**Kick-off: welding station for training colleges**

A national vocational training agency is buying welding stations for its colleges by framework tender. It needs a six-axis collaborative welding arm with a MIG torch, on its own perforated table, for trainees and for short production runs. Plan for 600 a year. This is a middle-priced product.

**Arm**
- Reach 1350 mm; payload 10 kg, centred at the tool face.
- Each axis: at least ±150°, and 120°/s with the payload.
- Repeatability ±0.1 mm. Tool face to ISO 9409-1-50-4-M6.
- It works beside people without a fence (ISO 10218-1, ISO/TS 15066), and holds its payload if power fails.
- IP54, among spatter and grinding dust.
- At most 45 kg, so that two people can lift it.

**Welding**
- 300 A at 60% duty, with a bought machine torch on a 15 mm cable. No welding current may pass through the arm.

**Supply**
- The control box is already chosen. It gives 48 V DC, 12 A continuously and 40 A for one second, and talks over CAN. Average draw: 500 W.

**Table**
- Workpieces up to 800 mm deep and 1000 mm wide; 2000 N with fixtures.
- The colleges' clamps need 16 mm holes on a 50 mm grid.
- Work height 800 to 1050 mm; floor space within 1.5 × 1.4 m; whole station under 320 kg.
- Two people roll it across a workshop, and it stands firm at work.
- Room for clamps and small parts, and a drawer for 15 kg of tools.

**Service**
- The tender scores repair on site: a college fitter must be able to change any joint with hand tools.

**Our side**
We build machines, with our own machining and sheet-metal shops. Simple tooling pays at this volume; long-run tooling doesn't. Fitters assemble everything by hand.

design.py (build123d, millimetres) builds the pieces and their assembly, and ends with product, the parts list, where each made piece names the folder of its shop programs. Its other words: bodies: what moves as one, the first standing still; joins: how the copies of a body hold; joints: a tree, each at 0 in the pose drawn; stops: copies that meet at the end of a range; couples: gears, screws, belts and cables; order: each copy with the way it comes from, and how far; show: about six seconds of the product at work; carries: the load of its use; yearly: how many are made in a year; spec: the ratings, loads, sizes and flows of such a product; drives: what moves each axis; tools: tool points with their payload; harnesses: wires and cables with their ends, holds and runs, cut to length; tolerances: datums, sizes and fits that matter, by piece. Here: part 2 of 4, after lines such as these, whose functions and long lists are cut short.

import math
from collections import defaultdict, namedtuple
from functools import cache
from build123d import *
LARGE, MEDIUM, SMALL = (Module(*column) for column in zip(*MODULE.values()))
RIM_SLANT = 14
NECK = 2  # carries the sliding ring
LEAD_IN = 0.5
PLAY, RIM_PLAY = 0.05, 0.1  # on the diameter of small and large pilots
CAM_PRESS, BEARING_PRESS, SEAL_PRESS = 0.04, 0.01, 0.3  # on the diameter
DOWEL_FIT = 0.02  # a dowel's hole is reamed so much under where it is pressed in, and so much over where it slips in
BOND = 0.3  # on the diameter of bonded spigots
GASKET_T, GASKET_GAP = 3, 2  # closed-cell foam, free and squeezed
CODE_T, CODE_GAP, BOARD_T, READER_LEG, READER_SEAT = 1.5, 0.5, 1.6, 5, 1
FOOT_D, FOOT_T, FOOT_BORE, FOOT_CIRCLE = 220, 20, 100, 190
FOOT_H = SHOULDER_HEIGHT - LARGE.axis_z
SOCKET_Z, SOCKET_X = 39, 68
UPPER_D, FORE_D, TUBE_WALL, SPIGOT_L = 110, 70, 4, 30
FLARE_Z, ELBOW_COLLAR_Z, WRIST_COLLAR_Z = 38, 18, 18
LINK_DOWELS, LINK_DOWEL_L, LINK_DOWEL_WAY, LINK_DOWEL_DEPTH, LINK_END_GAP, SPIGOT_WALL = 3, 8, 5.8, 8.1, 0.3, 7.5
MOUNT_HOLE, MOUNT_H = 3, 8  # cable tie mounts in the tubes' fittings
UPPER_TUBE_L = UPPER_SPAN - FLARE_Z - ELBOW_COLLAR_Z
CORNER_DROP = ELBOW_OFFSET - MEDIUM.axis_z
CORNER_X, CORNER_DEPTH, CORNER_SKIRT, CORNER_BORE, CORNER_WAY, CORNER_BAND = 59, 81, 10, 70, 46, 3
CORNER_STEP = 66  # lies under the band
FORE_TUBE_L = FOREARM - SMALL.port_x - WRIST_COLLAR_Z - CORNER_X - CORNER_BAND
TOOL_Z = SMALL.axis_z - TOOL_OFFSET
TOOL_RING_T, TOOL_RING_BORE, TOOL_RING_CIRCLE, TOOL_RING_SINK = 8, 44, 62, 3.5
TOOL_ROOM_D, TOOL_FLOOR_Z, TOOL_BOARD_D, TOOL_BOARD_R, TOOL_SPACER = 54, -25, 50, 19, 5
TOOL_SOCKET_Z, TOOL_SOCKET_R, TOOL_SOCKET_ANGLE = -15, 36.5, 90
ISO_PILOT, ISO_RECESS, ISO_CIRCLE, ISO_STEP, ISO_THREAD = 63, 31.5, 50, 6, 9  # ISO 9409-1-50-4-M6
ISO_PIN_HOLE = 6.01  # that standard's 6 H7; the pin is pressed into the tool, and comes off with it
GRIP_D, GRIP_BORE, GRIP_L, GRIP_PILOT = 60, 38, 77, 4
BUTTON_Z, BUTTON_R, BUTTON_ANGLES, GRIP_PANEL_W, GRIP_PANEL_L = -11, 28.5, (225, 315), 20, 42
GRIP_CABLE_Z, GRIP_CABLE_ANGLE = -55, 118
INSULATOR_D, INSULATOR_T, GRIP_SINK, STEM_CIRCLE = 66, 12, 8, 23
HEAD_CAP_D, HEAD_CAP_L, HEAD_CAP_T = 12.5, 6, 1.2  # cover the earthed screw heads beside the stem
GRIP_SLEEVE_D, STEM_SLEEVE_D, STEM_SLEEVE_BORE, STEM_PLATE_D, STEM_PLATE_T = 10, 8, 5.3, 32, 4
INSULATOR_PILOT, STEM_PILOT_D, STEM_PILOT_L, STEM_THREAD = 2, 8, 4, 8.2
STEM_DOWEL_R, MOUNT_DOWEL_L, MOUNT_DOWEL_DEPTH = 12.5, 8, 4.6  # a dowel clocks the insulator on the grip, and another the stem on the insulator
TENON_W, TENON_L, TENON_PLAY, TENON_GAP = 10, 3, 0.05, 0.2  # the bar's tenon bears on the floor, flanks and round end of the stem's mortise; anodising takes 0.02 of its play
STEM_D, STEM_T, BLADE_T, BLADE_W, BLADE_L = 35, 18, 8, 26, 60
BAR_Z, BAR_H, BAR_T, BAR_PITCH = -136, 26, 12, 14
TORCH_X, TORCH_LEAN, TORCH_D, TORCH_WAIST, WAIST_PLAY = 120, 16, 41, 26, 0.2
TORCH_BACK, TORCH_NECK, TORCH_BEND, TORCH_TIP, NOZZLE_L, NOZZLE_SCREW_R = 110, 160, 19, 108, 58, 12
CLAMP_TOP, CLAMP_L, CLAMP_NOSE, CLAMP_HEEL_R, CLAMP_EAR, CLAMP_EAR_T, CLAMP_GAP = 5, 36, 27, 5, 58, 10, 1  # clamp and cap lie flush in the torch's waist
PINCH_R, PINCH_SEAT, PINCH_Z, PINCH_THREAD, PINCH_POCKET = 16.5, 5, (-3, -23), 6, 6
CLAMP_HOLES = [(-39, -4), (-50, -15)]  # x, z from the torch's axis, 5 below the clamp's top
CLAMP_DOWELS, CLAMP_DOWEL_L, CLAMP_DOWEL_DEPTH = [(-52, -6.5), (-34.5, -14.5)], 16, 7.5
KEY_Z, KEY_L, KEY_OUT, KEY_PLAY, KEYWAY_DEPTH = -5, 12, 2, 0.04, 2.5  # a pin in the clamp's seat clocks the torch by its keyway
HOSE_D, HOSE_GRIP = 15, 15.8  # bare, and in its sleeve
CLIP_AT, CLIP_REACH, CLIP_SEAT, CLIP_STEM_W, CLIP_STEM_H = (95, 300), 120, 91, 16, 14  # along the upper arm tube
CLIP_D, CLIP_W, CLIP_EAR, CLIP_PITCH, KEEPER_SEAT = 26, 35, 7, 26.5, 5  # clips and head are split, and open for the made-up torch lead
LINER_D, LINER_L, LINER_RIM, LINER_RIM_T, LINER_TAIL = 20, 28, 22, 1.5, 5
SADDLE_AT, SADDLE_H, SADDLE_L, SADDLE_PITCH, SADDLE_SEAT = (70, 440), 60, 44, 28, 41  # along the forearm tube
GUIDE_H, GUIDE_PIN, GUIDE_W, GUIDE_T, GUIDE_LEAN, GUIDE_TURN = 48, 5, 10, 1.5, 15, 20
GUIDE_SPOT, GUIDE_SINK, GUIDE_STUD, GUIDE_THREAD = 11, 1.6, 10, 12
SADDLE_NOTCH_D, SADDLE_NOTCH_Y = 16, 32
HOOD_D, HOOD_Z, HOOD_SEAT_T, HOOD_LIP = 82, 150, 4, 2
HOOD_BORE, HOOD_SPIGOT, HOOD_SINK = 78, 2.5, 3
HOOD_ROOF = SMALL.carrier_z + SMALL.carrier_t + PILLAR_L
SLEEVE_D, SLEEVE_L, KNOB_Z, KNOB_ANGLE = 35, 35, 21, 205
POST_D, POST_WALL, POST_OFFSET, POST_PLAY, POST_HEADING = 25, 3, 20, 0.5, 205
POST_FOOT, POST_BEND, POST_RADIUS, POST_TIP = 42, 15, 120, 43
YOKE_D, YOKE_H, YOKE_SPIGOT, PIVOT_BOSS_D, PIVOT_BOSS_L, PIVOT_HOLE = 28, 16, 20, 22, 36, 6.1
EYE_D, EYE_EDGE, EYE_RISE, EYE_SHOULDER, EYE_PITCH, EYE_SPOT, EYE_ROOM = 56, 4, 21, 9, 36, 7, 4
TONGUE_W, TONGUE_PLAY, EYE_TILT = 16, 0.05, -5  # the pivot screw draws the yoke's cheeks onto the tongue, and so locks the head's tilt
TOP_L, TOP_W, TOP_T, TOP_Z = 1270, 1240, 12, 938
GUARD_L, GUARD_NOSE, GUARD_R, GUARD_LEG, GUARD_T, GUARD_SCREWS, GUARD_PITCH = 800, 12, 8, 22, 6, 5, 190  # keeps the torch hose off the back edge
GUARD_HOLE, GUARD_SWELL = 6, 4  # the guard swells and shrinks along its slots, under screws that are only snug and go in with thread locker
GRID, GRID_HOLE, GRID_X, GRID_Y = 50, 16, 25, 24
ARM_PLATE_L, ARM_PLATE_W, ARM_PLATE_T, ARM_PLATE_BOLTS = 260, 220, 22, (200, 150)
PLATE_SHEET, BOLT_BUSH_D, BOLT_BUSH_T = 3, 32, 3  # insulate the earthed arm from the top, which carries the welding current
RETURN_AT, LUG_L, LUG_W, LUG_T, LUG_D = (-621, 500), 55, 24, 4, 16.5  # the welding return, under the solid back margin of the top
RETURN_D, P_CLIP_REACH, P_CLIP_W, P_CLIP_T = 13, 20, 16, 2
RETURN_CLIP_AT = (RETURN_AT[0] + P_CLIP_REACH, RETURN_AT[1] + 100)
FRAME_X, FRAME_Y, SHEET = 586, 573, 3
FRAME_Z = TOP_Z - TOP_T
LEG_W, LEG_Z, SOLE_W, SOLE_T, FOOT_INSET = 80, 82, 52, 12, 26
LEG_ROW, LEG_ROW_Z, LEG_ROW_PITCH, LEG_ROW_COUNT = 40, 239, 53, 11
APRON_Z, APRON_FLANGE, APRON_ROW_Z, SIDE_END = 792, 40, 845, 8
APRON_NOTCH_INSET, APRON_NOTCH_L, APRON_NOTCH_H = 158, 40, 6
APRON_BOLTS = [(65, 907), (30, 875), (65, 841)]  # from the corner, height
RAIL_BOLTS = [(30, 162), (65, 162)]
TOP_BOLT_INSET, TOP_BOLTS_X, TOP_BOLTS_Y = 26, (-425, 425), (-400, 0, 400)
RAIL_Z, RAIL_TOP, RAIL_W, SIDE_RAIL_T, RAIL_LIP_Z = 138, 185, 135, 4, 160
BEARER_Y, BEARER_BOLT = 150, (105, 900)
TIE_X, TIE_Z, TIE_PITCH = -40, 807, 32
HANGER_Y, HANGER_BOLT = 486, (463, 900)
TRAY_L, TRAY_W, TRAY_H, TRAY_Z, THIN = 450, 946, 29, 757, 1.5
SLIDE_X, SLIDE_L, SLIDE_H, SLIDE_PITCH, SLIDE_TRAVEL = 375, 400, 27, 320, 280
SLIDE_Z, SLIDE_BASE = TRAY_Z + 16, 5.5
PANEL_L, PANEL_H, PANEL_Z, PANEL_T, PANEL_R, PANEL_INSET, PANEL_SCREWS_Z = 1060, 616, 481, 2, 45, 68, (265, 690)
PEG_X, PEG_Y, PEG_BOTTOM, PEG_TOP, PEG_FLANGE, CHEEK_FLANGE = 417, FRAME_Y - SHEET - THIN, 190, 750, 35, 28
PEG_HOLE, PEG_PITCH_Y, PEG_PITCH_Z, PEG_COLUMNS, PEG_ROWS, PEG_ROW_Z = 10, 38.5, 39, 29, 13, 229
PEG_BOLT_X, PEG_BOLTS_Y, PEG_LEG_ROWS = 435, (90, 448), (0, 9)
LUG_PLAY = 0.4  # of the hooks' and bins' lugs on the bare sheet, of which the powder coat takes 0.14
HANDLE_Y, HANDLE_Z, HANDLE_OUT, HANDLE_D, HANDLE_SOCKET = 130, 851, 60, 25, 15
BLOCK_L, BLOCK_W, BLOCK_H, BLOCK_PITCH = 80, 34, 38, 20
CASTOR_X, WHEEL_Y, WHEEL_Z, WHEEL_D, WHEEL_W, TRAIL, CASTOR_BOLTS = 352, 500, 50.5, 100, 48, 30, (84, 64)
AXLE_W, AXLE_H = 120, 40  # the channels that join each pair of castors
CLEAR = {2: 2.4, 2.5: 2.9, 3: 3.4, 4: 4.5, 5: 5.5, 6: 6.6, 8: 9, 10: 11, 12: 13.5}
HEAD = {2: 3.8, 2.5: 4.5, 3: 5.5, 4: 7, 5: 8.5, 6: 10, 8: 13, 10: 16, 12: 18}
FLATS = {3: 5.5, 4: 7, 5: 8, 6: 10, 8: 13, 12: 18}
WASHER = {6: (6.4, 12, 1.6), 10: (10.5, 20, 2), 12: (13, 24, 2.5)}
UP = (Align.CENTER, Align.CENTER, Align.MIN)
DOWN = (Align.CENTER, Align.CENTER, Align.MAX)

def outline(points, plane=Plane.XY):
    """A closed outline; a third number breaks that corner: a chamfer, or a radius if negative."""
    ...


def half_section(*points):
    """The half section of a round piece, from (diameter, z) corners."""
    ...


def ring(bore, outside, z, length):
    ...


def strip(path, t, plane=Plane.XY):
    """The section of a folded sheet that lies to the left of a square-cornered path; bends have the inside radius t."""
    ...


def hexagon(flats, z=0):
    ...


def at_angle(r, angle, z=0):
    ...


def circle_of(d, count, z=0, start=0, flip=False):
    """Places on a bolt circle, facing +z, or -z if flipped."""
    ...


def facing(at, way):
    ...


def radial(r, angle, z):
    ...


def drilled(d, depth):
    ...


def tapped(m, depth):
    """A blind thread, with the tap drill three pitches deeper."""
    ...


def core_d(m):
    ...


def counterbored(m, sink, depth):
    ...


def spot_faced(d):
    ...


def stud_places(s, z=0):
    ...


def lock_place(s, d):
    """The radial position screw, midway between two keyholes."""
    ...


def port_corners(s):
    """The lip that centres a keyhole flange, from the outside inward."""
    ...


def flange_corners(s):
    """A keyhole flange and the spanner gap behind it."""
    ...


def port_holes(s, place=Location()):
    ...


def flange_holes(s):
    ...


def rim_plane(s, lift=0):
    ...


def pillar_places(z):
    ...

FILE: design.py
# ================================================================ foot, upper arm, forearm
def foot_section():
    return half_section((FOOT_BORE, 0, 1), (FOOT_D, 0, 1), (FOOT_D, FOOT_T, -4), (LARGE.port_d, FOOT_T, -4), *[(d, FOOT_H + z, *edge) for d, z, *edge in port_corners(LARGE)],
                        (FOOT_BORE, FOOT_H, 1))


def make_foot():
    with BuildPart() as part:
        revolve(foot_section())
        port_holes(LARGE, Pos(0, 0, FOOT_H))
        with Locations(circle_of(FOOT_CIRCLE, 4, FOOT_T, 45)):
            counterbored(10, 10, FOOT_T)
        with Locations(circle_of(FOOT_CIRCLE, 2, FOOT_T, 90)):
            drilled(8.02, FOOT_T)
        with Locations(radial(SOCKET_X, 180, SOCKET_Z)):
            spot_faced(28)
            drilled(20, 22)
    return part.part


def make_base_socket():
    """M23 receptacle on an M20 x 1.5 thread."""
    with BuildPart() as part:
        revolve(half_section((0, -12), (20, -12), (20, 0), (27, 0), (27, 22, 1), (23, 22), (23, 36, 1), (19, 36), (19, 26), (0, 26)))
        with Locations(circle_of(11, 6, 26)):
            Cylinder(1, 7, align=UP)
    return part.part


def fitting_section(s, tube_d, collar):
    """A tube's end: keyhole flange, neck, collar, and the spigot that is bonded into the tube."""
    spigot, seat, bore = tube_d - 2 * TUBE_WALL - BOND, collar[-1][1], s.fitting_bore
    end, inside = seat + SPIGOT_L, spigot - 2 * SPIGOT_WALL
    return half_section((bore, 0, 1), *flange_corners(s), (s.flange_d - RIM_PLAY, s.nose_z), (s.flange_d - RIM_PLAY, s.nose_z + NECK), (s.port_d, s.nose_z + NECK), *collar,
                        (spigot, seat), (spigot, end, 1), (inside, end, 1), (inside, seat + 4, -2), (bore, seat + 4, 1))


def shoulder_fitting_section():
    return fitting_section(LARGE, UPPER_D, [(LARGE.port_d, 23, -3), (UPPER_D, 27, -12), (UPPER_D, FLARE_Z)])


def elbow_fitting_section():
    return fitting_section(MEDIUM, UPPER_D, [(UPPER_D, ELBOW_COLLAR_Z - 2), (UPPER_D, ELBOW_COLLAR_Z)])


def wrist_fitting_section():
    return fitting_section(SMALL, FORE_D, [(SMALL.port_d, 13), (FORE_D, WRIST_COLLAR_Z)])


def link_dowel_places(d, z, start=180):
    return [radial(d / 2, start + 360 * k / LINK_DOWELS, z) for k in range(LINK_DOWELS)]


def tube_dowel_places(d, length):
    return link_dowel_places(d, SPIGOT_L / 2) + link_dowel_places(d, length - SPIGOT_L / 2)


def tie_mount_place(s):
    """On a fitting's bore, in line with the port's wire way; z points inward and x along the arm."""
    return Plane((s.fitting_bore / 2, 0, (s.flange_t + s.nose_z) / 2), x_dir=(0, 0, 1), z_dir=(-1, 0, 0)).location


def make_fitting(s, profile, dowels):
    with BuildPart() as part:
        revolve(profile)
        flange_holes(s)
        with Locations(dowels):
            drilled(5 - DOWEL_FIT, LINK_DOWEL_DEPTH)
        with Locations(tie_mount_place(s) * Pos(0, 0, 1)):
            drilled(MOUNT_HOLE, 12)
    return part.part


def make_shoulder_fitting():
    return make_fitting(LARGE, shoulder_fitting_section(), link_dowel_places(UPPER_D, FLARE_Z + SPIGOT_L / 2, 90))


def make_elbow_fitting():
    return make_fitting(MEDIUM, elbow_fitting_section(), link_dowel_places(UPPER_D, ELBOW_COLLAR_Z + SPIGOT_L / 2, -90))


def make_wrist_fitting():
    fitting = make_fitting(SMALL, wrist_fitting_section(), link_dowel_places(FORE_D, WRIST_COLLAR_Z + SPIGOT_L / 2, 90))
    with BuildPart() as part:
        add(fitting)
        with Locations(radial(FORE_D / 2, -90, WRIST_COLLAR_Z + FORE_TUBE_L - SADDLE_AT[1] - SADDLE_PITCH / 2)):
            drilled(CLEAR[5], 12)  # clears the saddle's screw
    return part.part


def make_arm_tube(d, length, m, holes):
    with BuildPart() as part:
        revolve(ring(d - 2 * TUBE_WALL, d, LINK_END_GAP, length - 2 * LINK_END_GAP))
        with Locations([radial(d / 2, 0, z) for z in holes]):
            drilled(m, TUBE_WALL + 1)
        with Locations(tube_dowel_places(d, length)):
            drilled(LINK_DOWEL_WAY, TUBE_WALL + 1)
    return part.part


def make_upper_arm_tube():
    return make_arm_tube(UPPER_D, UPPER_TUBE_L, 4, CLIP_AT)


def make_forearm_tube():
    return make_arm_tube(FORE_D, FORE_TUBE_L, 4, [z + side * SADDLE_PITCH / 2 for z in SADDLE_AT for side in (-1, 1)])


def corner_place(x):
    """On the forearm's axis, facing the wrist."""
    return Plane((x, 0, -CORNER_DROP), x_dir=(0, 1, 0), z_dir=(1, 0, 0)).location


def dome(d, top, depth):
    with BuildSketch(Plane.XZ) as sketch:
        with Locations((0, -CORNER_SKIRT)):
            Ellipse(d / 2, depth - CORNER_SKIRT)
            Rectangle(d, depth, align=(Align.MAX, Align.MAX), mode=Mode.INTERSECT)
            Rectangle(d / 2, top + CORNER_SKIRT, align=(Align.MAX, Align.MIN))
    return sketch.sketch


@cache
def corner_skin(stock=0):
    with BuildPart() as part:
        revolve(dome(MEDIUM.port_d, MEDIUM.lip + stock, CORNER_DEPTH))
        with Locations(corner_place(0)):
            Cylinder(FORE_D / 2, CORNER_X + CORNER_BAND + SPIGOT_L + stock, align=UP)
        fillet(part.edges().filter_by(GeomType.BSPLINE), 5)
    return part.part


@cache
def corner_room(past=0):
    """The cored bend inside the corner."""
    with BuildPart() as part:
        revolve(dome(MEDIUM.port_d - 16, 0, CORNER_DEPTH - 8))
        split(bisect_by=Plane.XY.offset(-18), keep=Keep.BOTTOM)
        with Locations((0, 0, MEDIUM.lip + past)):
            Cylinder(CORNER_BORE / 2, 30 + past, align=DOWN)
        with Locations(corner_place(10)):
            Cylinder(CORNER_WAY / 2, CORNER_X + CORNER_BAND + SPIGOT_L + past - 10, align=UP)
    return part.part


def corner_dowel_places():
    return [corner_place(CORNER_X + CORNER_BAND) * at for at in link_dowel_places(FORE_D, SPIGOT_L / 2)]


def make_corner():
    s, skin, room = MEDIUM, corner_skin(), corner_room()
    spigot, end = FORE_D - 2 * TUBE_WALL - BOND, CORNER_BAND + SPIGOT_L
    with BuildPart() as rebate:
        revolve(half_section((spigot, CORNER_BAND), (CORNER_STEP, CORNER_BAND), (CORNER_STEP, 0), (FORE_D + 4, 0), (FORE_D + 4, end), (spigot - 2, end), (spigot, end - 1)))
    with BuildPart() as part:
        add(skin)
        add(room, mode=Mode.SUBTRACT)
        add(corner_place(CORNER_X) * rebate.part, mode=Mode.SUBTRACT)
        revolve(half_section((0, 0), (s.flange_d, 0), (s.flange_d, s.lip - LEAD_IN), (s.flange_d + 2 * LEAD_IN, s.lip), (0, s.lip)), mode=Mode.SUBTRACT)
        port_holes(s)
        with Locations(corner_dowel_places()):
            drilled(5 - DOWEL_FIT, LINK_DOWEL_DEPTH)
    return part.part


def make_corner_band():
    with BuildPart() as part:
        revolve(ring(CORNER_STEP, FORE_D + BOND, 0, CORNER_BAND))
    return part.part


# ================================================================ tool end
def tool_ring_section():
    return half_section((TOOL_RING_BORE, -TOOL_RING_T - 1.5, 0.3), (TOOL_ROOM_D - PLAY, -TOOL_RING_T - 1.5, 0.3), (TOOL_ROOM_D - PLAY, -TOOL_RING_T),
                        (SMALL.port_d, -TOOL_RING_T, 0.3), *port_corners(SMALL), (TOOL_RING_BORE, 0, LEAD_IN))


def make_tool_ring():
    with BuildPart() as part:
        revolve(tool_ring_section())
        with Locations(stud_places(SMALL)):
            drilled(SMALL.stud, TOOL_RING_T)
        with Locations(circle_of(TOOL_RING_CIRCLE, SMALL.studs)):
            drilled(CLEAR[3], TOOL_RING_T)
            Cone(0, TOOL_RING_SINK, TOOL_RING_SINK, align=DOWN, mode=Mode.SUBTRACT)
        with Locations(lock_place(SMALL, SMALL.port_d)):
            drilled(CLEAR[SMALL.lock], 4)
    return part.part


def tool_body_section():
    return half_section((0, TOOL_Z + ISO_STEP), (ISO_RECESS, TOOL_Z + ISO_STEP), (ISO_RECESS, TOOL_Z, LEAD_IN), (ISO_PILOT, TOOL_Z, LEAD_IN), (ISO_PILOT, TOOL_Z + ISO_STEP),
                        (SMALL.port_d - 2, TOOL_Z + ISO_STEP, -2), (SMALL.port_d, TOOL_FLOOR_Z + 2), (SMALL.port_d, -TOOL_RING_T, 0.3),
                        (TOOL_ROOM_D, -TOOL_RING_T, LEAD_IN), (TOOL_ROOM_D, TOOL_FLOOR_Z + 1), (TOOL_RING_BORE, TOOL_FLOOR_Z + 1), (TOOL_RING_BORE, TOOL_FLOOR_Z), (0, TOOL_FLOOR_Z))


def tool_board_places(z):
    return circle_of(2 * TOOL_BOARD_R, 2, z, 45)


def make_tool_body():
    with BuildPart() as part:
        revolve(tool_body_section())
        with Locations(circle_of(ISO_CIRCLE, 4, TOOL_Z, flip=True)):
            drilled(6, ISO_THREAD)
            drilled(core_d(6), ISO_THREAD + 2)
        with Locations(circle_of(ISO_CIRCLE, 1, TOOL_Z, 45, flip=True)):
            drilled(ISO_PIN_HOLE, 7)
        with Locations(circle_of(TOOL_RING_CIRCLE, SMALL.studs, -TOOL_RING_T)):
            tapped(3, 7.5)
        with Locations(tool_board_places(TOOL_FLOOR_Z)):
            tapped(2.5, 4.5)
        with Locations(radial(TOOL_SOCKET_R, TOOL_SOCKET_ANGLE, TOOL_SOCKET_Z)):
            spot_faced(11)
            drilled(8, 11)
    return part.part


def make_tool_board():
    with BuildPart() as part:
        Cylinder(TOOL_BOARD_D / 2, BOARD_T, align=UP)
        with Locations(tool_board_places(BOARD_T)):
            drilled(2.7, BOARD_T)
    return part.part


def make_tool_socket():
    with BuildPart() as part:
        revolve(half_section((0, -7), (8, -7), (8, 0), (10, 0), (10, 3), (8, 3), (8, 10), (0, 10)))
    return part.part


# ================================================================ grip, bracket and torch
def grip_section():
    pilot = ISO_RECESS - PLAY
    return half_section((28, GRIP_PILOT), (pilot, GRIP_PILOT, LEAD_IN), (pilot, 0), (GRIP_D, 0, 1), (GRIP_D, -GRIP_L, 1), (GRIP_BORE, -GRIP_L, LEAD_IN), (GRIP_BORE, -4), (28, -4))


GRIP_DOWEL = Pos(at_angle(ISO_CIRCLE / 2, 45))
STEM_DOWEL = Pos(0, STEM_DOWEL_R, 0)


def make_grip():
    with BuildPart() as part:
        revolve(grip_section())
        with Locations(circle_of(ISO_CIRCLE, 4)):
            drilled(CLEAR[6], GRIP_L)
        with Locations(circle_of(ISO_CIRCLE, 1, 0, 45)):
            drilled(6 - DOWEL_FIT, 7)
        with Locations(GRIP_DOWEL * facing((0, 0, -GRIP_L), (0, 0, -1))):
            drilled(4 - DOWEL_FIT, MOUNT_DOWEL_DEPTH)
        for angle in BUTTON_ANGLES:
            with BuildSketch(Plane(at_angle(BUTTON_R, angle, BUTTON_Z - GRIP_PANEL_L / 2), x_dir=(0, 0, 1), z_dir=at_angle(1, angle))):
                SlotCenterToCenter(GRIP_PANEL_L, GRIP_PANEL_W)
            extrude(amount=5, mode=Mode.SUBTRACT)
        with Locations([radial(BUTTON_R, angle, BUTTON_Z) for angle in BUTTON_ANGLES]):
            drilled(12, 12)
        with Locations(radial(BUTTON_R, GRIP_CABLE_ANGLE, GRIP_CABLE_Z)):
            spot_faced(12)
            drilled(8, 12)
    return part.part


def make_button():
    with BuildPart() as part:
        revolve(half_section((0, -12), (12, -12), (12, 0), (16, 0), (16, 2, LEAD_IN), (12, 2), (12, 3.5, -1), (0, 3.5)))
    return part.part


def make_gland():
    with BuildPart() as part:
        revolve(half_section((3.6, -6), (8, -6), (8, 0), (11, 0), (11, 9, -2), (3.6, 9)))
    return part.part


def insulator_section(bore=STEM_PILOT_D):
    pilot = GRIP_BORE - RIM_PLAY
    return half_section((bore, INSULATOR_PILOT), (pilot, INSULATOR_PILOT, LEAD_IN), (pilot, 0), (INSULATOR_D, 0, 1), (INSULATOR_D, -INSULATOR_T, 1), (bore, -INSULATOR_T))


def stem_screw_places(z):
    return circle_of(STEM_CIRCLE, 4, z, 45)


def make_insulator():
    with BuildPart() as part:
        revolve(insulator_section())
        with Locations(circle_of(ISO_CIRCLE, 4, -INSULATOR_T, flip=True)):
            drilled(HEAD_CAP_D, GRIP_SINK)
            drilled(GRIP_SLEEVE_D + RIM_PLAY, INSULATOR_T)
        with Locations(stem_screw_places(INSULATOR_PILOT)):
            drilled(STEM_SLEEVE_D + RIM_PLAY, INSULATOR_T + INSULATOR_PILOT)
        with Locations(GRIP_DOWEL, STEM_DOWEL * facing((0, 0, -INSULATOR_T), (0, 0, -1))):
            drilled(4 + DOWEL_FIT, MOUNT_DOWEL_DEPTH)
    return part.part


def make_stem_plate():
    with BuildPart() as part:
        Cylinder(STEM_PLATE_D / 2, STEM_PLATE_T, align=UP)
        with Locations(stem_screw_places(STEM_PLATE_T)):
            drilled(CLEAR[5], STEM_PLATE_T)
    return part.part


def make_head_cap():
    bore, d = HEAD[6] - SEAL_PRESS, HEAD_CAP_D + SEAL_PRESS
    with BuildPart() as part:
        revolve(half_section((0, 0), (bore, 0), (bore, -HEAD_CAP_L), (d, -HEAD_CAP_L, LEAD_IN), (d, HEAD_CAP_T, -0.6), (0, HEAD_CAP_T)))
    return part.part


STEM_Z = -GRIP_L - INSULATOR_T
TENON_X = BLADE_T / 2 - TENON_L


def bar_screw_places(x, z):
    return [facing((x, 0, z + side * BAR_PITCH / 2), (-1, 0, 0)) for side in (-1, 1)]


def tenon_outline(x, z, width, past=0):
    """At x, for a bar whose middle is at z: round about the upper screw, and open past the bar's underside."""
    with BuildSketch(Plane.YZ.offset(x)) as sketch:
        with Locations((0, z + BAR_PITCH / 2)):
            Circle(width / 2)
            Rectangle(width, (BAR_PITCH + BAR_H) / 2 + past, align=(Align.CENTER, Align.MAX))
    return sketch.sketch


def make_stem():
    with BuildPart() as part:
        Cylinder(STEM_D / 2, STEM_T, align=DOWN)
        wedge = outline([(-BLADE_T / 2, -STEM_T), (BLADE_T / 2, -STEM_T), (BLADE_T / 2 + STEM_T, 0), (-BLADE_T / 2 - STEM_T, 0)], Plane.XZ)
        extrude(wedge, STEM_D, both=True, mode=Mode.INTERSECT)
        Box(BLADE_T, BLADE_W, BLADE_L, align=DOWN)
        revolve(half_section((0, 0), (STEM_PILOT_D - PLAY, 0), (STEM_PILOT_D - PLAY, STEM_PILOT_L, LEAD_IN), (0, STEM_PILOT_L)))
        extrude(tenon_outline(TENON_X, BAR_Z - STEM_Z, TENON_W, 1), TENON_L, mode=Mode.SUBTRACT)
        with Locations(stem_screw_places(0)):
            tapped(5, STEM_THREAD)
        with Locations(STEM_DOWEL):
            drilled(4 - DOWEL_FIT, MOUNT_DOWEL_DEPTH)
        with Locations(bar_screw_places(-BLADE_T / 2, BAR_Z - STEM_Z)):
            drilled(CLEAR[6], BLADE_T)
    return part.part


TORCH_PLACE = Pos(TORCH_X, 0, BAR_Z) * Rot(0, TORCH_LEAN, 0)
BAR_END = Plane(TORCH_PLACE * facing((-CLAMP_NOSE - TENON_GAP, 0, 0), (1, 0, 0)))


def ear_places(spots, y, side=-1):
    return [facing((x, y, z), (0, side, 0)) for x, z in spots]


def make_torch_bar():
    shoulder = BLADE_T / 2 + TENON_GAP
    with BuildPart() as part:
        with Locations((shoulder, 0, BAR_Z)):
            Box(TORCH_X, BAR_T, BAR_H, align=(Align.MIN, Align.CENTER, Align.CENTER))
        split(bisect_by=BAR_END, keep=Keep.BOTTOM)
        extrude(tenon_outline(TENON_X, BAR_Z, TENON_W - TENON_PLAY), shoulder - TENON_X)
        with Locations(bar_screw_places(TENON_X, BAR_Z)):
            tapped(6, 17)
        with Locations([TORCH_PLACE * at for at in ear_places(CLAMP_HOLES, -BAR_T / 2)]):
            drilled(CLEAR[5], BAR_T)
        with Locations([TORCH_PLACE * at for at in ear_places(CLAMP_DOWELS, BAR_T / 2, 1)]):
            drilled(5 + DOWEL_FIT, CLAMP_DOWEL_DEPTH)
    return part.part


KEY_PLACE = radial(TORCH_WAIST / 2 - KEY_OUT, 180, KEY_Z)
CLAMP_FOOT = CLAMP_TOP - CLAMP_L


def pinch_places(x):
    return [facing((x, side * PINCH_R, z), (1, 0, 0)) for side in (-1, 1) for z in PINCH_Z]

def torch_clamp_outline():
    with BuildSketch(Plane.XY.offset(CLAMP_TOP)) as sketch:
        Circle(TORCH_D / 2)
        with Locations((0, -BAR_T / 2)):
            Rectangle(CLAMP_EAR, BAR_T + CLAMP_EAR_T, align=(Align.MAX, Align.MIN))
        fillet([v for v in sketch.vertices() if -CLAMP_NOSE < v.X < 0], 6.5)
        Circle(TORCH_WAIST / 2, mode=Mode.SUBTRACT)
        with Locations((-CLAMP_GAP / 2, 0)):
            Rectangle(TORCH_D, 2 * TORCH_D, align=(Align.MIN, Align.CENTER), mode=Mode.SUBTRACT)
    return sketch.sketch


def ear_edge(x, side):
    """x and z of a point on the bar's top (side 1) or underside (-1), from the clamp's origin."""
    lean = math.radians(TORCH_LEAN)
    return x, side * BAR_H / 2 / math.cos(lean) + x * math.tan(lean)


def make_torch_clamp():
    """Its ear lies behind the bar, and is cut flush with the bar's top and underside."""
    with BuildPart() as part:
        extrude(torch_clamp_outline(), CLAMP_L, dir=(0, 0, -1))
        with Locations((-CLAMP_NOSE, BAR_T / 2, 0)):
            Box(CLAMP_EAR, 2 * BAR_T, 2 * CLAMP_L, align=(Align.MAX, Align.MAX, Align.CENTER), mode=Mode.SUBTRACT)
        extrude(outline([ear_edge(-CLAMP_NOSE, 1), ear_edge(-CLAMP_EAR, 1), (-CLAMP_EAR, CLAMP_L)], Plane.XZ), TORCH_D, both=True, mode=Mode.SUBTRACT)
        extrude(outline([(*ear_edge(-CLAMP_NOSE, -1), -CLAMP_HEEL_R), ear_edge(-CLAMP_EAR, -1), (-CLAMP_EAR, -CLAMP_L), (-CLAMP_NOSE, -CLAMP_L)], Plane.XZ),
                TORCH_D, both=True, mode=Mode.SUBTRACT)
        with Locations(ear_places(CLAMP_HOLES, BAR_T / 2)):
            drilled(5, CLAMP_EAR_T)
        with Locations(ear_places(CLAMP_DOWELS, BAR_T / 2)):
            drilled(5 - DOWEL_FIT, CLAMP_EAR_T)
        with Locations(radial(0, 0, KEY_Z)):
            drilled(4 - DOWEL_FIT, CLAMP_NOSE)
        with Locations(pinch_places(-CLAMP_GAP / 2)):
            tapped(3, PINCH_THREAD)
    return part.part


def make_clamp_cap():
    with BuildPart() as part:
        revolve(ring(TORCH_WAIST, TORCH_D, CLAMP_FOOT, CLAMP_L))
        split(bisect_by=Plane.YZ.offset(CLAMP_GAP / 2), keep=Keep.TOP)
        with BuildSketch(Plane.YZ.offset(PINCH_SEAT)):
            with Locations([(side * (PINCH_R + 5), z) for side in (-1, 1) for z in PINCH_Z]):
                SlotCenterToCenter(10, PINCH_POCKET)
        extrude(amount=TORCH_D / 2, mode=Mode.SUBTRACT)
        with Locations(pinch_places(PINCH_SEAT)):
            drilled(CLEAR[3], PINCH_SEAT)
    return part.part


TORCH_KNEE = Pos(0, 0, -TORCH_NECK) * Rot(0, TORCH_BEND, 0)


def make_torch():
    with BuildPart() as part:
        revolve(half_section((0, TORCH_BACK), (22, TORCH_BACK), (38, TORCH_BACK - 10, -8), (36, 50), (28, 32), (28, 26), (TORCH_D, 24, -3),
                             (TORCH_D, CLAMP_FOOT - 4), (36, -50, -3), (26, -53), (16, -72), (0, -72)))
        revolve(ring(TORCH_WAIST, TORCH_D + 1, CLAMP_FOOT - WAIST_PLAY, CLAMP_L + WAIST_PLAY), mode=Mode.SUBTRACT)
        with BuildLine():
            FilletPolyline((0, 0, -70), TORCH_KNEE.position, (TORCH_KNEE * Pos(0, 0, NOZZLE_L + 6 - TORCH_TIP)).position, radius=120)
        with BuildSketch(Plane.XY.offset(-70)):
            Circle(7)
        sweep()
        with BuildSketch(Plane.YZ.offset(KEYWAY_DEPTH - TORCH_WAIST / 2)):
            SlotCenterPoint((0, KEY_Z), (0, KEY_Z + 3), 4 + KEY_PLAY)
        extrude(amount=-KEYWAY_DEPTH - 1, mode=Mode.SUBTRACT)
    return part.part


def make_nozzle_insulator():
    with BuildPart() as part:
        revolve(half_section((0, NOZZLE_L), (17, NOZZLE_L), (17, NOZZLE_L + 6, 1), (0, NOZZLE_L + 6)))
    return part.part


def make_nozzle():
    """The gas nozzle round the contact tip, with the screw that locks it on the neck."""
    with BuildPart() as part:
        revolve(half_section((0, 1), (4, 1), (6, 6), (6, 35), (13, 35), (13, 16), (9, 0), (11, 0), (17, 16), (17, NOZZLE_L), (0, NOZZLE_L)))
        with Locations(radial(NOZZLE_SCREW_R, 180, NOZZLE_L - HEAD[3] / 2 - 0.5)):
            Cylinder(HEAD[3] / 2, 5, align=DOWN)
            Box(HEAD[3], 0.8, 2, mode=Mode.SUBTRACT)
    return part.part


# ================================================================ hose supports
def keeper_screw_places(pitch, x, side=1):
    """The two screws of a split guide, facing along side * x."""
    return [facing((x, end * pitch / 2, 0), (side, 0, 0)) for end in (-1, 1)]


def clip_jaw(x, side):
    """Half of the round clamp that hangs under a clip's stem, with its seat for the liner."""
    with Locations((x, 0, CLIP_STEM_H / 2)):
        add(half_barrel(side))
        Cylinder(LINER_D / 2, LINER_L, align=DOWN, mode=Mode.SUBTRACT)


def half_barrel(side):
    with BuildPart() as part:
        Cylinder(CLIP_D / 2, LINER_L, align=DOWN)
        Box(CLIP_D, CLIP_W, LINER_L, align=(Align.MIN if side > 0 else Align.MAX, Align.CENTER, Align.MAX), mode=Mode.INTERSECT)
    return part.part


def make_hose_clip():
    half = [(0, CLIP_STEM_W / 2), (CLIP_REACH - CLIP_D / 2 - 2, CLIP_STEM_W / 2, -7.5), (CLIP_REACH - CLIP_EAR - 2, CLIP_W / 2, -2), (CLIP_REACH, CLIP_W / 2)]
    with BuildPart() as part:
        extrude(outline([(x, -y, *edge) for x, y, *edge in half] + half[::-1]), CLIP_STEM_H / 2, both=True)
        Cylinder(UPPER_D / 2, CLIP_STEM_H, mode=Mode.SUBTRACT)
        clip_jaw(CLIP_REACH, -1)
        with Locations(radial(CLIP_REACH, 0, 0)):
            counterbored(4, CLIP_REACH - CLIP_SEAT, CLIP_REACH)
        with Locations(keeper_screw_places(CLIP_PITCH, CLIP_REACH)):
            tapped(3, 6)
    return part.part


def make_clip_keeper():
    half = [(0, CLIP_W / 2), (CLIP_EAR, CLIP_W / 2, -1), (CLIP_D / 2 + 1, 6, -8)]
    with BuildPart() as part:
        extrude(outline([(x, -y, *edge) for x, y, *edge in half] + half[::-1]), CLIP_STEM_H / 2, both=True)
        clip_jaw(0, 1)
        with Locations(keeper_screw_places(CLIP_PITCH, CLIP_D / 2)):
            counterbored(3, CLIP_D / 2 - KEEPER_SEAT, CLIP_D)
    return part.part


def make_hose_bush():
    """A slit rubber grommet, which the keeper squeezes onto the hose."""
    half, d = LINER_L / 2, LINER_D + SEAL_PRESS
    top, tail = half + LINER_RIM_T, -half - LINER_TAIL
    with BuildPart() as part:
        revolve(half_section((HOSE_GRIP, top, -1), (LINER_RIM, top), (LINER_RIM, half), (d, half), (d, -half), (LINER_RIM, -half), (LINER_RIM, tail, -1), (HOSE_GRIP, tail, -1.5)))
    return part.part


GUIDE_PLACE = Pos(SADDLE_H - GUIDE_SINK, 0, 0) * Rot(0, 90 + GUIDE_LEAN, 0)


def make_saddle():
    with BuildPart() as part:
        extrude(outline([(26, -29), (SADDLE_H, -17, -4), (SADDLE_H, 17, -4), (26, 29)]), SADDLE_L / 2, both=True)
        Cylinder(FORE_D / 2, SADDLE_L, mode=Mode.SUBTRACT)
        with Locations([radial(SADDLE_H, 0, side * SADDLE_PITCH / 2) for side in (-1, 1)]):
            counterbored(4, SADDLE_H - SADDLE_SEAT, SADDLE_H)
        with Locations(GUIDE_PLACE):
            spot_faced(GUIDE_SPOT)
            tapped(6, GUIDE_THREAD)
        with Locations([facing((SADDLE_H, side * SADDLE_NOTCH_Y, 0), (1, 0, 0)) for side in (-1, 1)]):
            drilled(SADDLE_NOTCH_D, SADDLE_H)
    return part.part


def make_stud_clip():
    """A rubber-lined band on a pin; it opens at its top, and its catch draws it round the hose."""
    r = HOSE_GRIP / 2
    with BuildPart() as part:
        revolve(half_section((0, -GUIDE_STUD), (6, -GUIDE_STUD, LEAD_IN), (6, 0), (GUIDE_PIN, GUIDE_H), (0, GUIDE_H)))
        extrude(hexagon(FLATS[5]), 6)
        with Locations((0, 0, GUIDE_H)):
            Box(GUIDE_W - 2, 4, r + GUIDE_T + 1.5, align=UP)
            Cylinder(r + GUIDE_T, GUIDE_W, rotation=(0, 90, 0))
            Cylinder(r, GUIDE_W, rotation=(0, 90, 0), mode=Mode.SUBTRACT)
    return part.part


SLEEVE_PLACE = Pos(POST_OFFSET, 0, HOOD_Z)
KNOB_PLACE = SLEEVE_PLACE * radial(POST_D / 2, KNOB_ANGLE, KNOB_Z)


HOOD_FOOT = SMALL.rim_z - 7


def hood_room():
    return half_section((0, HOOD_FOOT), (HOOD_BORE, HOOD_FOOT), (HOOD_BORE, SMALL.cap_z), (HOOD_BORE - 6, HOOD_ROOF, -1), (0, HOOD_ROOF))


def hood_casting():
    with BuildPart() as part:
        revolve(half_section((0, HOOD_FOOT), (HOOD_D, HOOD_FOOT), (HOOD_D, SMALL.cap_z), (HOOD_D - 6, HOOD_Z, -3), (0, HOOD_Z)))
        revolve(hood_room(), mode=Mode.SUBTRACT)
        split(bisect_by=rim_plane(SMALL, HOOD_SEAT_T), keep=Keep.TOP)
        with Locations(SLEEVE_PLACE * Pos(0, 0, SLEEVE_L)):
            Cylinder(SLEEVE_D / 2, SLEEVE_L + 4, align=DOWN)
        fillet(part.edges().sort_by(Axis.Z)[-1], 2)
    return part.part


def make_hood():
    """Closes the last joint in place of a cap, and carries the hose post in its sleeve. Its roof is screwed down hard on the three pillars."""
    with BuildPart() as part:
        add(hood_casting())
        with Locations(pillar_places(HOOD_Z)):
            counterbored(3, HOOD_SINK, HOOD_Z - HOOD_ROOF)
        with Locations(SLEEVE_PLACE * Pos(0, 0, SLEEVE_L)):
            drilled(POST_D + POST_PLAY, SLEEVE_L)
        with Locations(KNOB_PLACE * Pos(0, 0, 7)):
            drilled(6, 9)
    return part.part


def slanted_oval(d, low, high, side, narrower=0):
    """On the rim's plane, at low: an oval that stays outside (side 1) or inside (-1) a leaning cylinder from low to high."""
    lean = math.tan(math.radians(RIM_SLANT))
    with BuildSketch(Plane.XY.offset(low)) as sketch:
        with Locations((lean * (low + high) / 2, 0)):
            SlotOverall(d / math.cos(math.radians(RIM_SLANT)) + side * lean * (high - low), d - narrower)
    return sketch.sketch


def hood_seat_ovals():
    """Outline, recess for barrel and gasket, spigot for the hood, and opening."""
    top = HOOD_SEAT_T + HOOD_SPIGOT
    return (slanted_oval(HOOD_D, -HOOD_LIP, HOOD_SEAT_T, 1), slanted_oval(SMALL.barrel_d + 0.2, -HOOD_LIP, 0, 1),
            slanted_oval(HOOD_BORE - 0.5, HOOD_SEAT_T, top, -1, 0.3), slanted_oval(SMALL.room_d + 0.6, 0, top, 1))


def make_hood_seat():
    """Bonded and sealed to the hood. It squeezes the gasket on the housing's slanted rim as a cap does, and its lip takes the hose's side pull."""
    outside, recess, spigot, opening = hood_seat_ovals()
    with BuildPart() as part:
        extrude(outside, HOOD_LIP + HOOD_SEAT_T)
        extrude(spigot, HOOD_SPIGOT)
        extrude(recess, HOOD_LIP + GASKET_GAP, mode=Mode.SUBTRACT)
        extrude(opening, HOOD_SEAT_T + HOOD_SPIGOT, mode=Mode.SUBTRACT)
    return part.part


POST_KNEE = Pos(0, 0, POST_FOOT + POST_RADIUS * math.tan(math.radians(POST_BEND / 2))) * Rot(0, POST_BEND, 0)
POST_END = POST_KNEE * Pos(0, 0, POST_KNEE.position.Z - POST_FOOT + POST_TIP)
POST_BORE = POST_D - 2 * POST_WALL


def make_hose_post():
    with BuildPart() as part:
        with BuildLine():
            FilletPolyline((0, 0, 0), POST_KNEE.position, POST_END.position, radius=POST_RADIUS)
        with BuildSketch():
            Circle(POST_D / 2)
            Circle(POST_BORE / 2, mode=Mode.SUBTRACT)
        sweep()
    return part.part


SLOT_FLOOR = EYE_RISE - EYE_D / 2 - EYE_ROOM
SLOT_W = TONGUE_W + TONGUE_PLAY


def yoke_casting():
    """The pivot is the x axis."""
    spigot, end = POST_BORE - BOND, -YOKE_H - YOKE_SPIGOT
    with BuildPart() as part:
        revolve(half_section((0, end), (spigot, end, 1), (spigot, -YOKE_H), (POST_D, -YOKE_H), (YOKE_D, -4, -10), (PIVOT_BOSS_D - 2, 4), (0, 4)))
        Cylinder(PIVOT_BOSS_D / 2, PIVOT_BOSS_L, rotation=(0, 90, 0))
        fillet([face.edge() for face in part.faces().filter_by(Axis.X)], 1.5)
    return part.part


def make_post_yoke():
    with BuildPart() as part:
        add(yoke_casting())
        with Locations((0, 0, SLOT_FLOOR)):
            Box(SLOT_W, 2 * YOKE_D, YOKE_D, align=UP, mode=Mode.SUBTRACT)
        with Locations(radial(PIVOT_BOSS_L / 2, 0, 0)):
            drilled(PIVOT_HOLE, PIVOT_BOSS_L)
    return part.part


def hose_eye_section():
    half = LINER_L / 2
    return half_section((LINER_D, -half, LEAD_IN), (EYE_D, -half, -EYE_EDGE), (EYE_D, half, -EYE_EDGE), (LINER_D, half, LEAD_IN))


def make_hose_eye():
    """The head's lower half, cut back to a tongue that pivots in the yoke."""
    with BuildPart() as part:
        revolve(hose_eye_section())
        split(bisect_by=Plane.YZ, keep=Keep.TOP)
        with Locations([(EYE_SHOULDER, side * (TONGUE_W + EYE_D) / 2, 0) for side in (-1, 1)]):
            Box(EYE_D, EYE_D, EYE_D, align=(Align.MIN, Align.CENTER, Align.CENTER), mode=Mode.SUBTRACT)
        with Locations(facing((EYE_RISE, TONGUE_W / 2, 0), (0, 1, 0))):
            drilled(PIVOT_HOLE, TONGUE_W)
        with Locations(keeper_screw_places(EYE_PITCH, 0, -1)):
            drilled(3, EYE_SHOULDER)
    return part.part


def make_eye_keeper():
    with BuildPart() as part:
        revolve(hose_eye_section())
        split(bisect_by=Plane.YZ, keep=Keep.BOTTOM)
        with Locations(keeper_screw_places(EYE_PITCH, -EYE_D / 2, -1)):
            drilled(EYE_SPOT, EYE_D / 2 - KEEPER_SEAT)
            drilled(CLEAR[3], EYE_D)
    return part.part


def make_knob():
    with BuildPart() as part:
        revolve(half_section((0, 0), (6, 0, LEAD_IN), (6, 8), (16, 8), (30, 14), (30, 26, -2), (0, 26)))
        with Locations(circle_of(34, 6, 26)):
            drilled(9, 20)
    return part.part


# ================================================================ table
def top_bolt_spots():
    return ([(x, side * (FRAME_Y - TOP_BOLT_INSET)) for x in TOP_BOLTS_X for side in (-1, 1)]
            + [(side * (FRAME_X - TOP_BOLT_INSET), y) for y in TOP_BOLTS_Y for side in (-1, 1)])


def perforated(blank, hole, places):
    return Face(blank.face().outer_wire(), blank.face().inner_wires() + [hole.moved(at) for at in places])


def make_table_top():
    with BuildSketch() as blank:
        RectangleRounded(TOP_L, TOP_W, 15)
        with Locations(top_bolt_spots() + [RETURN_CLIP_AT]):
            Circle(4, mode=Mode.SUBTRACT)
        with Locations(RETURN_AT):
            Circle(5, mode=Mode.SUBTRACT)
        with Locations([(x - TOP_L / 2, y) for x, y in guard_screw_spots()]):
            Circle(2.5, mode=Mode.SUBTRACT)
    top = perforated(blank.sketch, Wire.make_circle(GRID_HOLE / 2), GridLocations(GRID, GRID, GRID_X, GRID_Y))
    with BuildPart() as part:
        extrude(top, TOP_T, clean=False)
    return part.part


def guard_screw_spots():
    """From the middle of the top's back edge."""
    return [(GUARD_LEG / 2, (k - (GUARD_SCREWS - 1) / 2) * GUARD_PITCH) for k in range(GUARD_SCREWS)]


def guard_slot_spots():
    """All but the middle screw, which places the guard."""
    return [(x, y) for x, y in guard_screw_spots() if y]


def guard_section():
    return outline([(0, 0), (0, TOP_T), (-GUARD_NOSE, TOP_T, -GUARD_R), (-GUARD_NOSE, -GUARD_T, -GUARD_R), (GUARD_LEG, -GUARD_T), (GUARD_LEG, 0)], Plane.XZ)


def make_edge_guard():
    """An insulating rail with a round nose, flush with the top and screwed on from below."""
    with BuildPart() as part:
        extrude(guard_section(), GUARD_L / 2, both=True)
        with Locations(guard_screw_spots()):
            drilled(GUARD_HOLE, GUARD_T)
        with BuildSketch():
            with Locations(guard_slot_spots()):
                SlotCenterToCenter(2 * GUARD_SWELL, GUARD_HOLE, rotation=90)
        extrude(amount=-GUARD_T, mode=Mode.SUBTRACT)
    return part.part


def make_return_lug():
    """DIN 46235, for 70 mm2 and M10."""
    with BuildPart() as part:
        with BuildSketch():
            SlotCenterPoint((LUG_W / 4, 0), (0, 0), LUG_W)
            Circle(WASHER[10][0] / 2, mode=Mode.SUBTRACT)
        extrude(amount=LUG_T)
        with Locations(facing((LUG_L, 0, LUG_D / 2 + 0.5), (1, 0, 0))):
            Cylinder(LUG_D / 2, LUG_L - 18, align=DOWN)
    return part.part


def make_p_clip(d, rise):
    """A rubber-lined P-clip round a lead of that diameter."""
    with BuildPart() as part:
        with BuildSketch():
            SlotCenterPoint((-P_CLIP_REACH / 4, 0), (0, 0), P_CLIP_W)
            Rectangle(P_CLIP_REACH, P_CLIP_W, align=(Align.MAX, Align.CENTER))
            Circle(CLEAR[8] / 2, mode=Mode.SUBTRACT)
        extrude(amount=P_CLIP_T)
        with Locations(Pos(-P_CLIP_REACH, 0, rise) * Rot(90, 0, 0)):
            Cylinder(d / 2 + P_CLIP_T, P_CLIP_W)
            Cylinder(d / 2, P_CLIP_W, mode=Mode.SUBTRACT)
    return part.part


def make_plate_sheet():
    with BuildPart() as part:
        with BuildSketch():
            RectangleRounded(ARM_PLATE_L + 2 * PLATE_SHEET, ARM_PLATE_W + 2 * PLATE_SHEET, 4 + PLATE_SHEET)
            with GridLocations(*ARM_PLATE_BOLTS, 2, 2):
                Circle(GRID_HOLE / 2, mode=Mode.SUBTRACT)
        extrude(amount=PLATE_SHEET)
    return part.part


def make_bolt_bush():
    """Goes up through the top into the sheet."""
    d, end = GRID_HOLE - 0.3, 0.5 - TOP_T - PLATE_SHEET
    with BuildPart() as part:
        revolve(half_section((12.3, end), (d, end, LEAD_IN), (d, 0), (BOLT_BUSH_D, 0), (BOLT_BUSH_D, BOLT_BUSH_T), (12.3, BOLT_BUSH_T)))
    return part.part


def make_arm_plate():
    with BuildPart() as part:
        with BuildSketch():
            RectangleRounded(ARM_PLATE_L, ARM_PLATE_W, 4)
        extrude(amount=-ARM_PLATE_T)
        with GridLocations(*ARM_PLATE_BOLTS, 2, 2):
            counterbored(12, 13, ARM_PLATE_T)
        with Locations(circle_of(FOOT_CIRCLE, 4, 0, 45)):
            drilled(10, ARM_PLATE_T)
        with Locations(circle_of(FOOT_CIRCLE, 2, 0, 90)):
            drilled(7.98, ARM_PLATE_T)
    return part.part


def wall_holes(d, spots, y=0):
    """Holes through a wall that faces -y, at (x, z)."""
    with Locations([facing((x, y, z), (0, -1, 0)) for x, z in spots]):
        drilled(d, 5)


def make_leg():
    """Its outer corner is the z axis; the two faces have the same holes."""
    row = [(LEG_ROW, LEG_ROW_Z + k * LEG_ROW_PITCH) for k in range(LEG_ROW_COUNT)]
    with BuildPart() as part:
        extrude(strip([(0, LEG_W), (0, 0), (LEG_W, 0)], SHEET, Plane.XY.offset(LEG_Z)), FRAME_Z - LEG_Z, dir=(0, 0, 1))
        for d, spots in ((CLEAR[8], APRON_BOLTS + RAIL_BOLTS), (CLEAR[5], row + [(PANEL_INSET, z) for z in PANEL_SCREWS_Z])):
            wall_holes(d, spots)
            with Locations([facing((0, y, z), (-1, 0, 0)) for y, z in spots]):
                drilled(d, SHEET)
    return part.part


def make_leg_sole():
    with BuildPart() as part:
        extrude(outline([(SHEET, SHEET, 4), (SOLE_W, SHEET), (SOLE_W, 20), (20, SOLE_W), (SHEET, SOLE_W)]), SOLE_T, dir=(0, 0, 1))
        with Locations((FOOT_INSET, FOOT_INSET, SOLE_T)):
            drilled(12, SOLE_T)
    return part.part


def both_ends(half, spots):
    return [(side * (half - inset), z) for inset, z in spots for side in (-1, 1)]


def both_sides(*spots):
    return [(side * x, z) for x, z in spots for side in (-1, 1)]


def apron_section():
    return strip([(APRON_FLANGE, FRAME_Z), (0, FRAME_Z), (0, APRON_Z)], SHEET, Plane.YZ)


def apron_notches(half):
    with Locations([(side * (half - APRON_NOTCH_INSET), 0, APRON_Z) for side in (-1, 1)]):
        Box(APRON_NOTCH_L, 4 * SHEET, 2 * APRON_NOTCH_H, mode=Mode.SUBTRACT)


def make_side_apron():
    with BuildPart() as part:
        extrude(apron_section(), FRAME_X - SIDE_END, both=True)
        with Locations([(side * FRAME_X, 0, FRAME_Z) for side in (-1, 1)]):
            Box(2 * (APRON_FLANGE + 6), 100, 16, mode=Mode.SUBTRACT)
        wall_holes(CLEAR[8], both_ends(FRAME_X, APRON_BOLTS) + both_sides((TIE_PITCH / 2, TIE_Z)))
        wall_holes(5, [(k * GRID, APRON_ROW_Z) for k in range(-8, 9)])
        apron_notches(FRAME_X)
        with BuildSketch(Plane.XZ):
            with Locations(both_sides((212, 882), (212, 831))):
                SlotOverall(20, 7, rotation=90)
        extrude(amount=-SHEET, mode=Mode.SUBTRACT)
        with Locations([(x, TOP_BOLT_INSET - SHEET, FRAME_Z) for x in TOP_BOLTS_X]):
            drilled(CLEAR[8], SHEET)
    return part.part


HANDLE_SCREWS = both_sides(*[(HANDLE_Y + BLOCK_W / 2, HANDLE_Z + side * BLOCK_PITCH / 2) for side in (-1, 1)])


def make_end_apron():
    with BuildPart() as part:
        extrude(apron_section(), FRAME_Y - SIDE_END, both=True)
        wall_holes(CLEAR[8], both_ends(FRAME_Y, APRON_BOLTS) + both_sides(BEARER_BOLT, HANGER_BOLT))
        wall_holes(CLEAR[6], HANDLE_SCREWS)
        apron_notches(FRAME_Y)
        wall_holes(5, both_sides(*[(k * GRID - 10, APRON_ROW_Z) for k in range(6, 10)]))
        with Locations([(x, TOP_BOLT_INSET - SHEET, FRAME_Z) for x in TOP_BOLTS_Y]):
            drilled(CLEAR[8], SHEET)
    return part.part


def castor_bolt_spots(x, y):
    return [(x + i * CASTOR_BOLTS[0] / 2, y + j * CASTOR_BOLTS[1] / 2) for i in (-1, 1) for j in (-1, 1)]


def make_side_rail():
    with BuildPart() as part:
        extrude(strip([(0, RAIL_TOP), (0, RAIL_Z), (RAIL_W, RAIL_Z)], SIDE_RAIL_T, Plane.YZ), FRAME_X - SIDE_END, both=True)
        wall_holes(CLEAR[8], both_ends(FRAME_X, RAIL_BOLTS))
        wall_holes(12, both_sides((32, RAIL_BOLTS[0][1] + 2)))
        with Locations([(*spot, RAIL_Z + SIDE_RAIL_T) for side in (-1, 1) for spot in castor_bolt_spots(side * CASTOR_X, FRAME_Y - SHEET - WHEEL_Y)]):
            drilled(CLEAR[8], SIDE_RAIL_T)
    return part.part


def make_castor_channel():
    """Lies on both side rails under the castors' nuts, so that a castor can't twist its rail."""
    half, floor = AXLE_W / 2, RAIL_Z + SIDE_RAIL_T
    with BuildPart() as part:
        extrude(strip([(-half, floor + AXLE_H), (-half, floor), (half, floor), (half, floor + AXLE_H)], SHEET, Plane.XZ), FRAME_Y - SHEET - 2 * SIDE_RAIL_T - 2, both=True)
        with Locations([(*spot, floor + SHEET) for side in (-1, 1) for spot in castor_bolt_spots(0, side * WHEEL_Y)]):
            drilled(CLEAR[8], SHEET)
    return part.part


def peg_bolt_places(z):
    return [Pos(PEG_BOLT_X, side * y, z) for y in PEG_BOLTS_Y for side in (-1, 1)]


def make_end_rail():
    """Its top is the shelf, to which the pegboard's flange is bolted."""
    lip = FRAME_X - PEG_X
    with BuildPart() as part:
        extrude(strip([(lip, RAIL_LIP_Z), (lip, RAIL_TOP), (0, RAIL_TOP), (0, RAIL_Z)], SHEET, Plane.YZ), FRAME_Y - SIDE_END - 1, both=True)
        wall_holes(CLEAR[8], both_ends(FRAME_Y, RAIL_BOLTS))
        with Locations([(at.position.Y, FRAME_X - SHEET - PEG_BOLT_X, RAIL_TOP) for at in peg_bolt_places(0)]):
            drilled(CLEAR[8], SHEET)
    return part.part


INNER_X, INNER_Y = FRAME_X - 2 * SHEET, FRAME_Y - 2 * SHEET


def make_bearer():
    """Stiffens the top under the arm"""
    tab = BEARER_BOLT[0] - 18
    with BuildPart() as part:
        extrude(strip([(INNER_X, tab), (INNER_X, BEARER_Y), (-INNER_X, BEARER_Y), (-INNER_X, tab)], SHEET, Plane.XY.offset(FRAME_Z)), 52, dir=(0, 0, -1))
        with Locations([(side * FRAME_X, BEARER_Y, FRAME_Z) for side in (-1, 1)]):
            Box(2 * (APRON_FLANGE + 6), 200, 16, mode=Mode.SUBTRACT)
        with Locations([facing((side * INNER_X, *BEARER_BOLT), (side, 0, 0)) for side in (-1, 1)]):
            drilled(CLEAR[8], SHEET)
    return part.part


def make_cross_tie():
    """Ties the side aprons and carries the tray's hangers"""
    with BuildPart() as part:
        extrude(strip([(TIE_PITCH, INNER_Y), (TIE_X, INNER_Y), (TIE_X, -INNER_Y), (TIE_PITCH, -INNER_Y)], SHEET, Plane.XY.offset(TIE_Z)), 15, both=True)
        for y in (-INNER_Y, INNER_Y - SHEET):
            wall_holes(CLEAR[8], both_sides((TIE_PITCH / 2, TIE_Z)), y)
        with Locations([facing((TIE_X, side * HANGER_BOLT[0], TIE_Z), (-1, 0, 0)) for side in (-1, 1)]):
            drilled(CLEAR[8], SHEET)
    return part.part


def make_hanger(side):
    """Carries one of the tray's slides"""
    back, web, tab = TIE_X + SHEET, HANGER_Y + SHEET, HANGER_BOLT[0] - 15
    with BuildPart() as part:
        extrude(strip([(INNER_X, tab), (INNER_X, web), (back, web), (back, tab)], SHEET, Plane.XY.offset(TRAY_Z)), HANGER_BOLT[1] + 15 - TRAY_Z, dir=(0, 0, 1))
        with Locations((INNER_X, HANGER_Y, TRAY_Z)):
            Box(16, 100, 2 * (APRON_Z - TRAY_Z), mode=Mode.SUBTRACT)
        with Locations(facing((INNER_X, *HANGER_BOLT), (1, 0, 0)), facing((back, HANGER_BOLT[0], TIE_Z), (-1, 0, 0))):
            drilled(CLEAR[8], SHEET)
        wall_holes(CLEAR[4], [(SLIDE_X + end * SLIDE_PITCH / 2, SLIDE_Z) for end in (-1, 1)], HANGER_Y)
        if side < 0:
            mirror(about=Plane.XZ, mode=Mode.REPLACE)
    return part.part


def make_tray():
    back, top, half = FRAME_X - TRAY_L, TRAY_Z + TRAY_H, TRAY_W / 2
    with BuildPart() as part:
        extrude(strip([(back, top), (back, TRAY_Z), (FRAME_X, TRAY_Z), (FRAME_X, top)], THIN, Plane.XZ), half - 4, both=True)
        extrude(strip([(-half, top), (-half, TRAY_Z), (half, TRAY_Z), (half, top)], THIN, Plane.YZ.offset(back + 4)), TRAY_L - 8, dir=(1, 0, 0))
        with Locations((FRAME_X, 0, top)):
            Box(10, 160, 16, mode=Mode.SUBTRACT)
        for y in (-half, half - THIN):
            wall_holes(CLEAR[4], [(SLIDE_X + end * SLIDE_PITCH / 2, SLIDE_Z) for end in (-1, 1)], y)
    return part.part


SLIDE_T = HANGER_Y - TRAY_W / 2


def make_slide_track():
    with BuildPart() as part:
        Box(SLIDE_L, SLIDE_H, SLIDE_T - 1, align=UP)
        with Locations((0, 0, SLIDE_BASE)):
            Box(SLIDE_L, SLIDE_H - 6, 5, align=UP, mode=Mode.SUBTRACT)
            Box(SLIDE_L, SLIDE_H - 10, SLIDE_T, align=UP, mode=Mode.SUBTRACT)
        with GridLocations(SLIDE_PITCH, 0, 2, 1):
            Hole(2)
    return part.part


def make_slide_runner():
    with BuildPart() as part:
        with Locations((0, 0, SLIDE_BASE + 0.1)):
            Box(SLIDE_L, SLIDE_H - 6.2, 4.8, align=UP)
            Box(SLIDE_L, SLIDE_H - 10.2, SLIDE_T - SLIDE_BASE - 0.1, align=UP)
        with GridLocations(SLIDE_PITCH, 0, 2, 1):
            Hole(2)
    return part.part


def make_side_panel():
    with BuildPart() as part:
        with BuildSketch(Plane.XZ):
            with Locations((0, PANEL_Z)):
                RectangleRounded(PANEL_L, PANEL_H, PANEL_R)
            with Locations(both_ends(FRAME_X, [(PANEL_INSET, z) for z in PANEL_SCREWS_Z])):
                Circle(CLEAR[5] / 2, mode=Mode.SUBTRACT)
        extrude(amount=PANEL_T)
    return part.part


def peg_row(k):
    return PEG_ROW_Z + k * PEG_PITCH_Z


PEG_LEG_SCREWS = [(FRAME_X - LEG_ROW, LEG_ROW_Z + k * LEG_ROW_PITCH) for k in PEG_LEG_ROWS]


def make_pegboard():
    """Its two cheeks lie on the legs, and its three bottom flanges on the shelf."""
    front, sill = FRAME_X - SIDE_END, RAIL_TOP + THIN
    back = Plane.YZ.offset(PEG_X - THIN) * Pos(0, peg_row((PEG_ROWS - 1) / 2))
    with BuildSketch() as blank:
        Rectangle(2 * PEG_Y - 10, PEG_ROWS * PEG_PITCH_Z)
    field = perforated(blank.sketch, Wire.make_rect(PEG_HOLE, PEG_HOLE), GridLocations(PEG_PITCH_Y, PEG_PITCH_Z, PEG_COLUMNS, PEG_ROWS))
    with BuildPart() as part:
        extrude(strip([(CHEEK_FLANGE - PEG_Y, sill), (-PEG_Y, sill), (-PEG_Y, PEG_BOTTOM)], THIN, Plane.YZ.offset(front)), front - PEG_X - PEG_FLANGE - THIN, dir=(-1, 0, 0))
        mirror(about=Plane.XZ)
        extrude(strip([(PEG_X + PEG_FLANGE, sill), (PEG_X, sill), (PEG_X, PEG_BOTTOM)], THIN, Plane.XZ), PEG_Y - 4, both=True)
        extrude(strip([(front, -PEG_Y), (PEG_X, -PEG_Y), (PEG_X, PEG_Y), (front, PEG_Y)], THIN, Plane.XY.offset(PEG_BOTTOM)), PEG_TOP - PEG_BOTTOM, dir=(0, 0, 1))
        with Locations(peg_bolt_places(sill)):
            drilled(CLEAR[8], THIN)
        for y in (-PEG_Y - THIN, PEG_Y):
            wall_holes(CLEAR[5], PEG_LEG_SCREWS + [(FRAME_X - PANEL_INSET, z) for z in PANEL_SCREWS_Z] * (y < 0), y)
        extrude(back * blank.sketch, THIN, mode=Mode.SUBTRACT)
        extrude(back * field, THIN)
    return part.part

def hook_plate(width, lugs):
    """A hook's back plate; its lugs hang on the lower edge of the square holes, at z = 0."""
    with BuildPart() as part:
        with BuildSketch(Plane.YZ):
            with Locations((0, -10)):
                RectangleRounded(width, 62, 9)
                with GridLocations(0, 42, 1, 2):
                    Circle(2.5, mode=Mode.SUBTRACT)
        extrude(amount=2)
        for y in lugs:
            extrude(outline([(0, 0), (0, 3), (-THIN - 2, 3), (-THIN - 2, -5), (-THIN - LUG_PLAY, -5), (-THIN - LUG_PLAY, 0)], Plane.XZ.offset(y)), PEG_HOLE / 2 - 0.3, both=True)
    return part.part
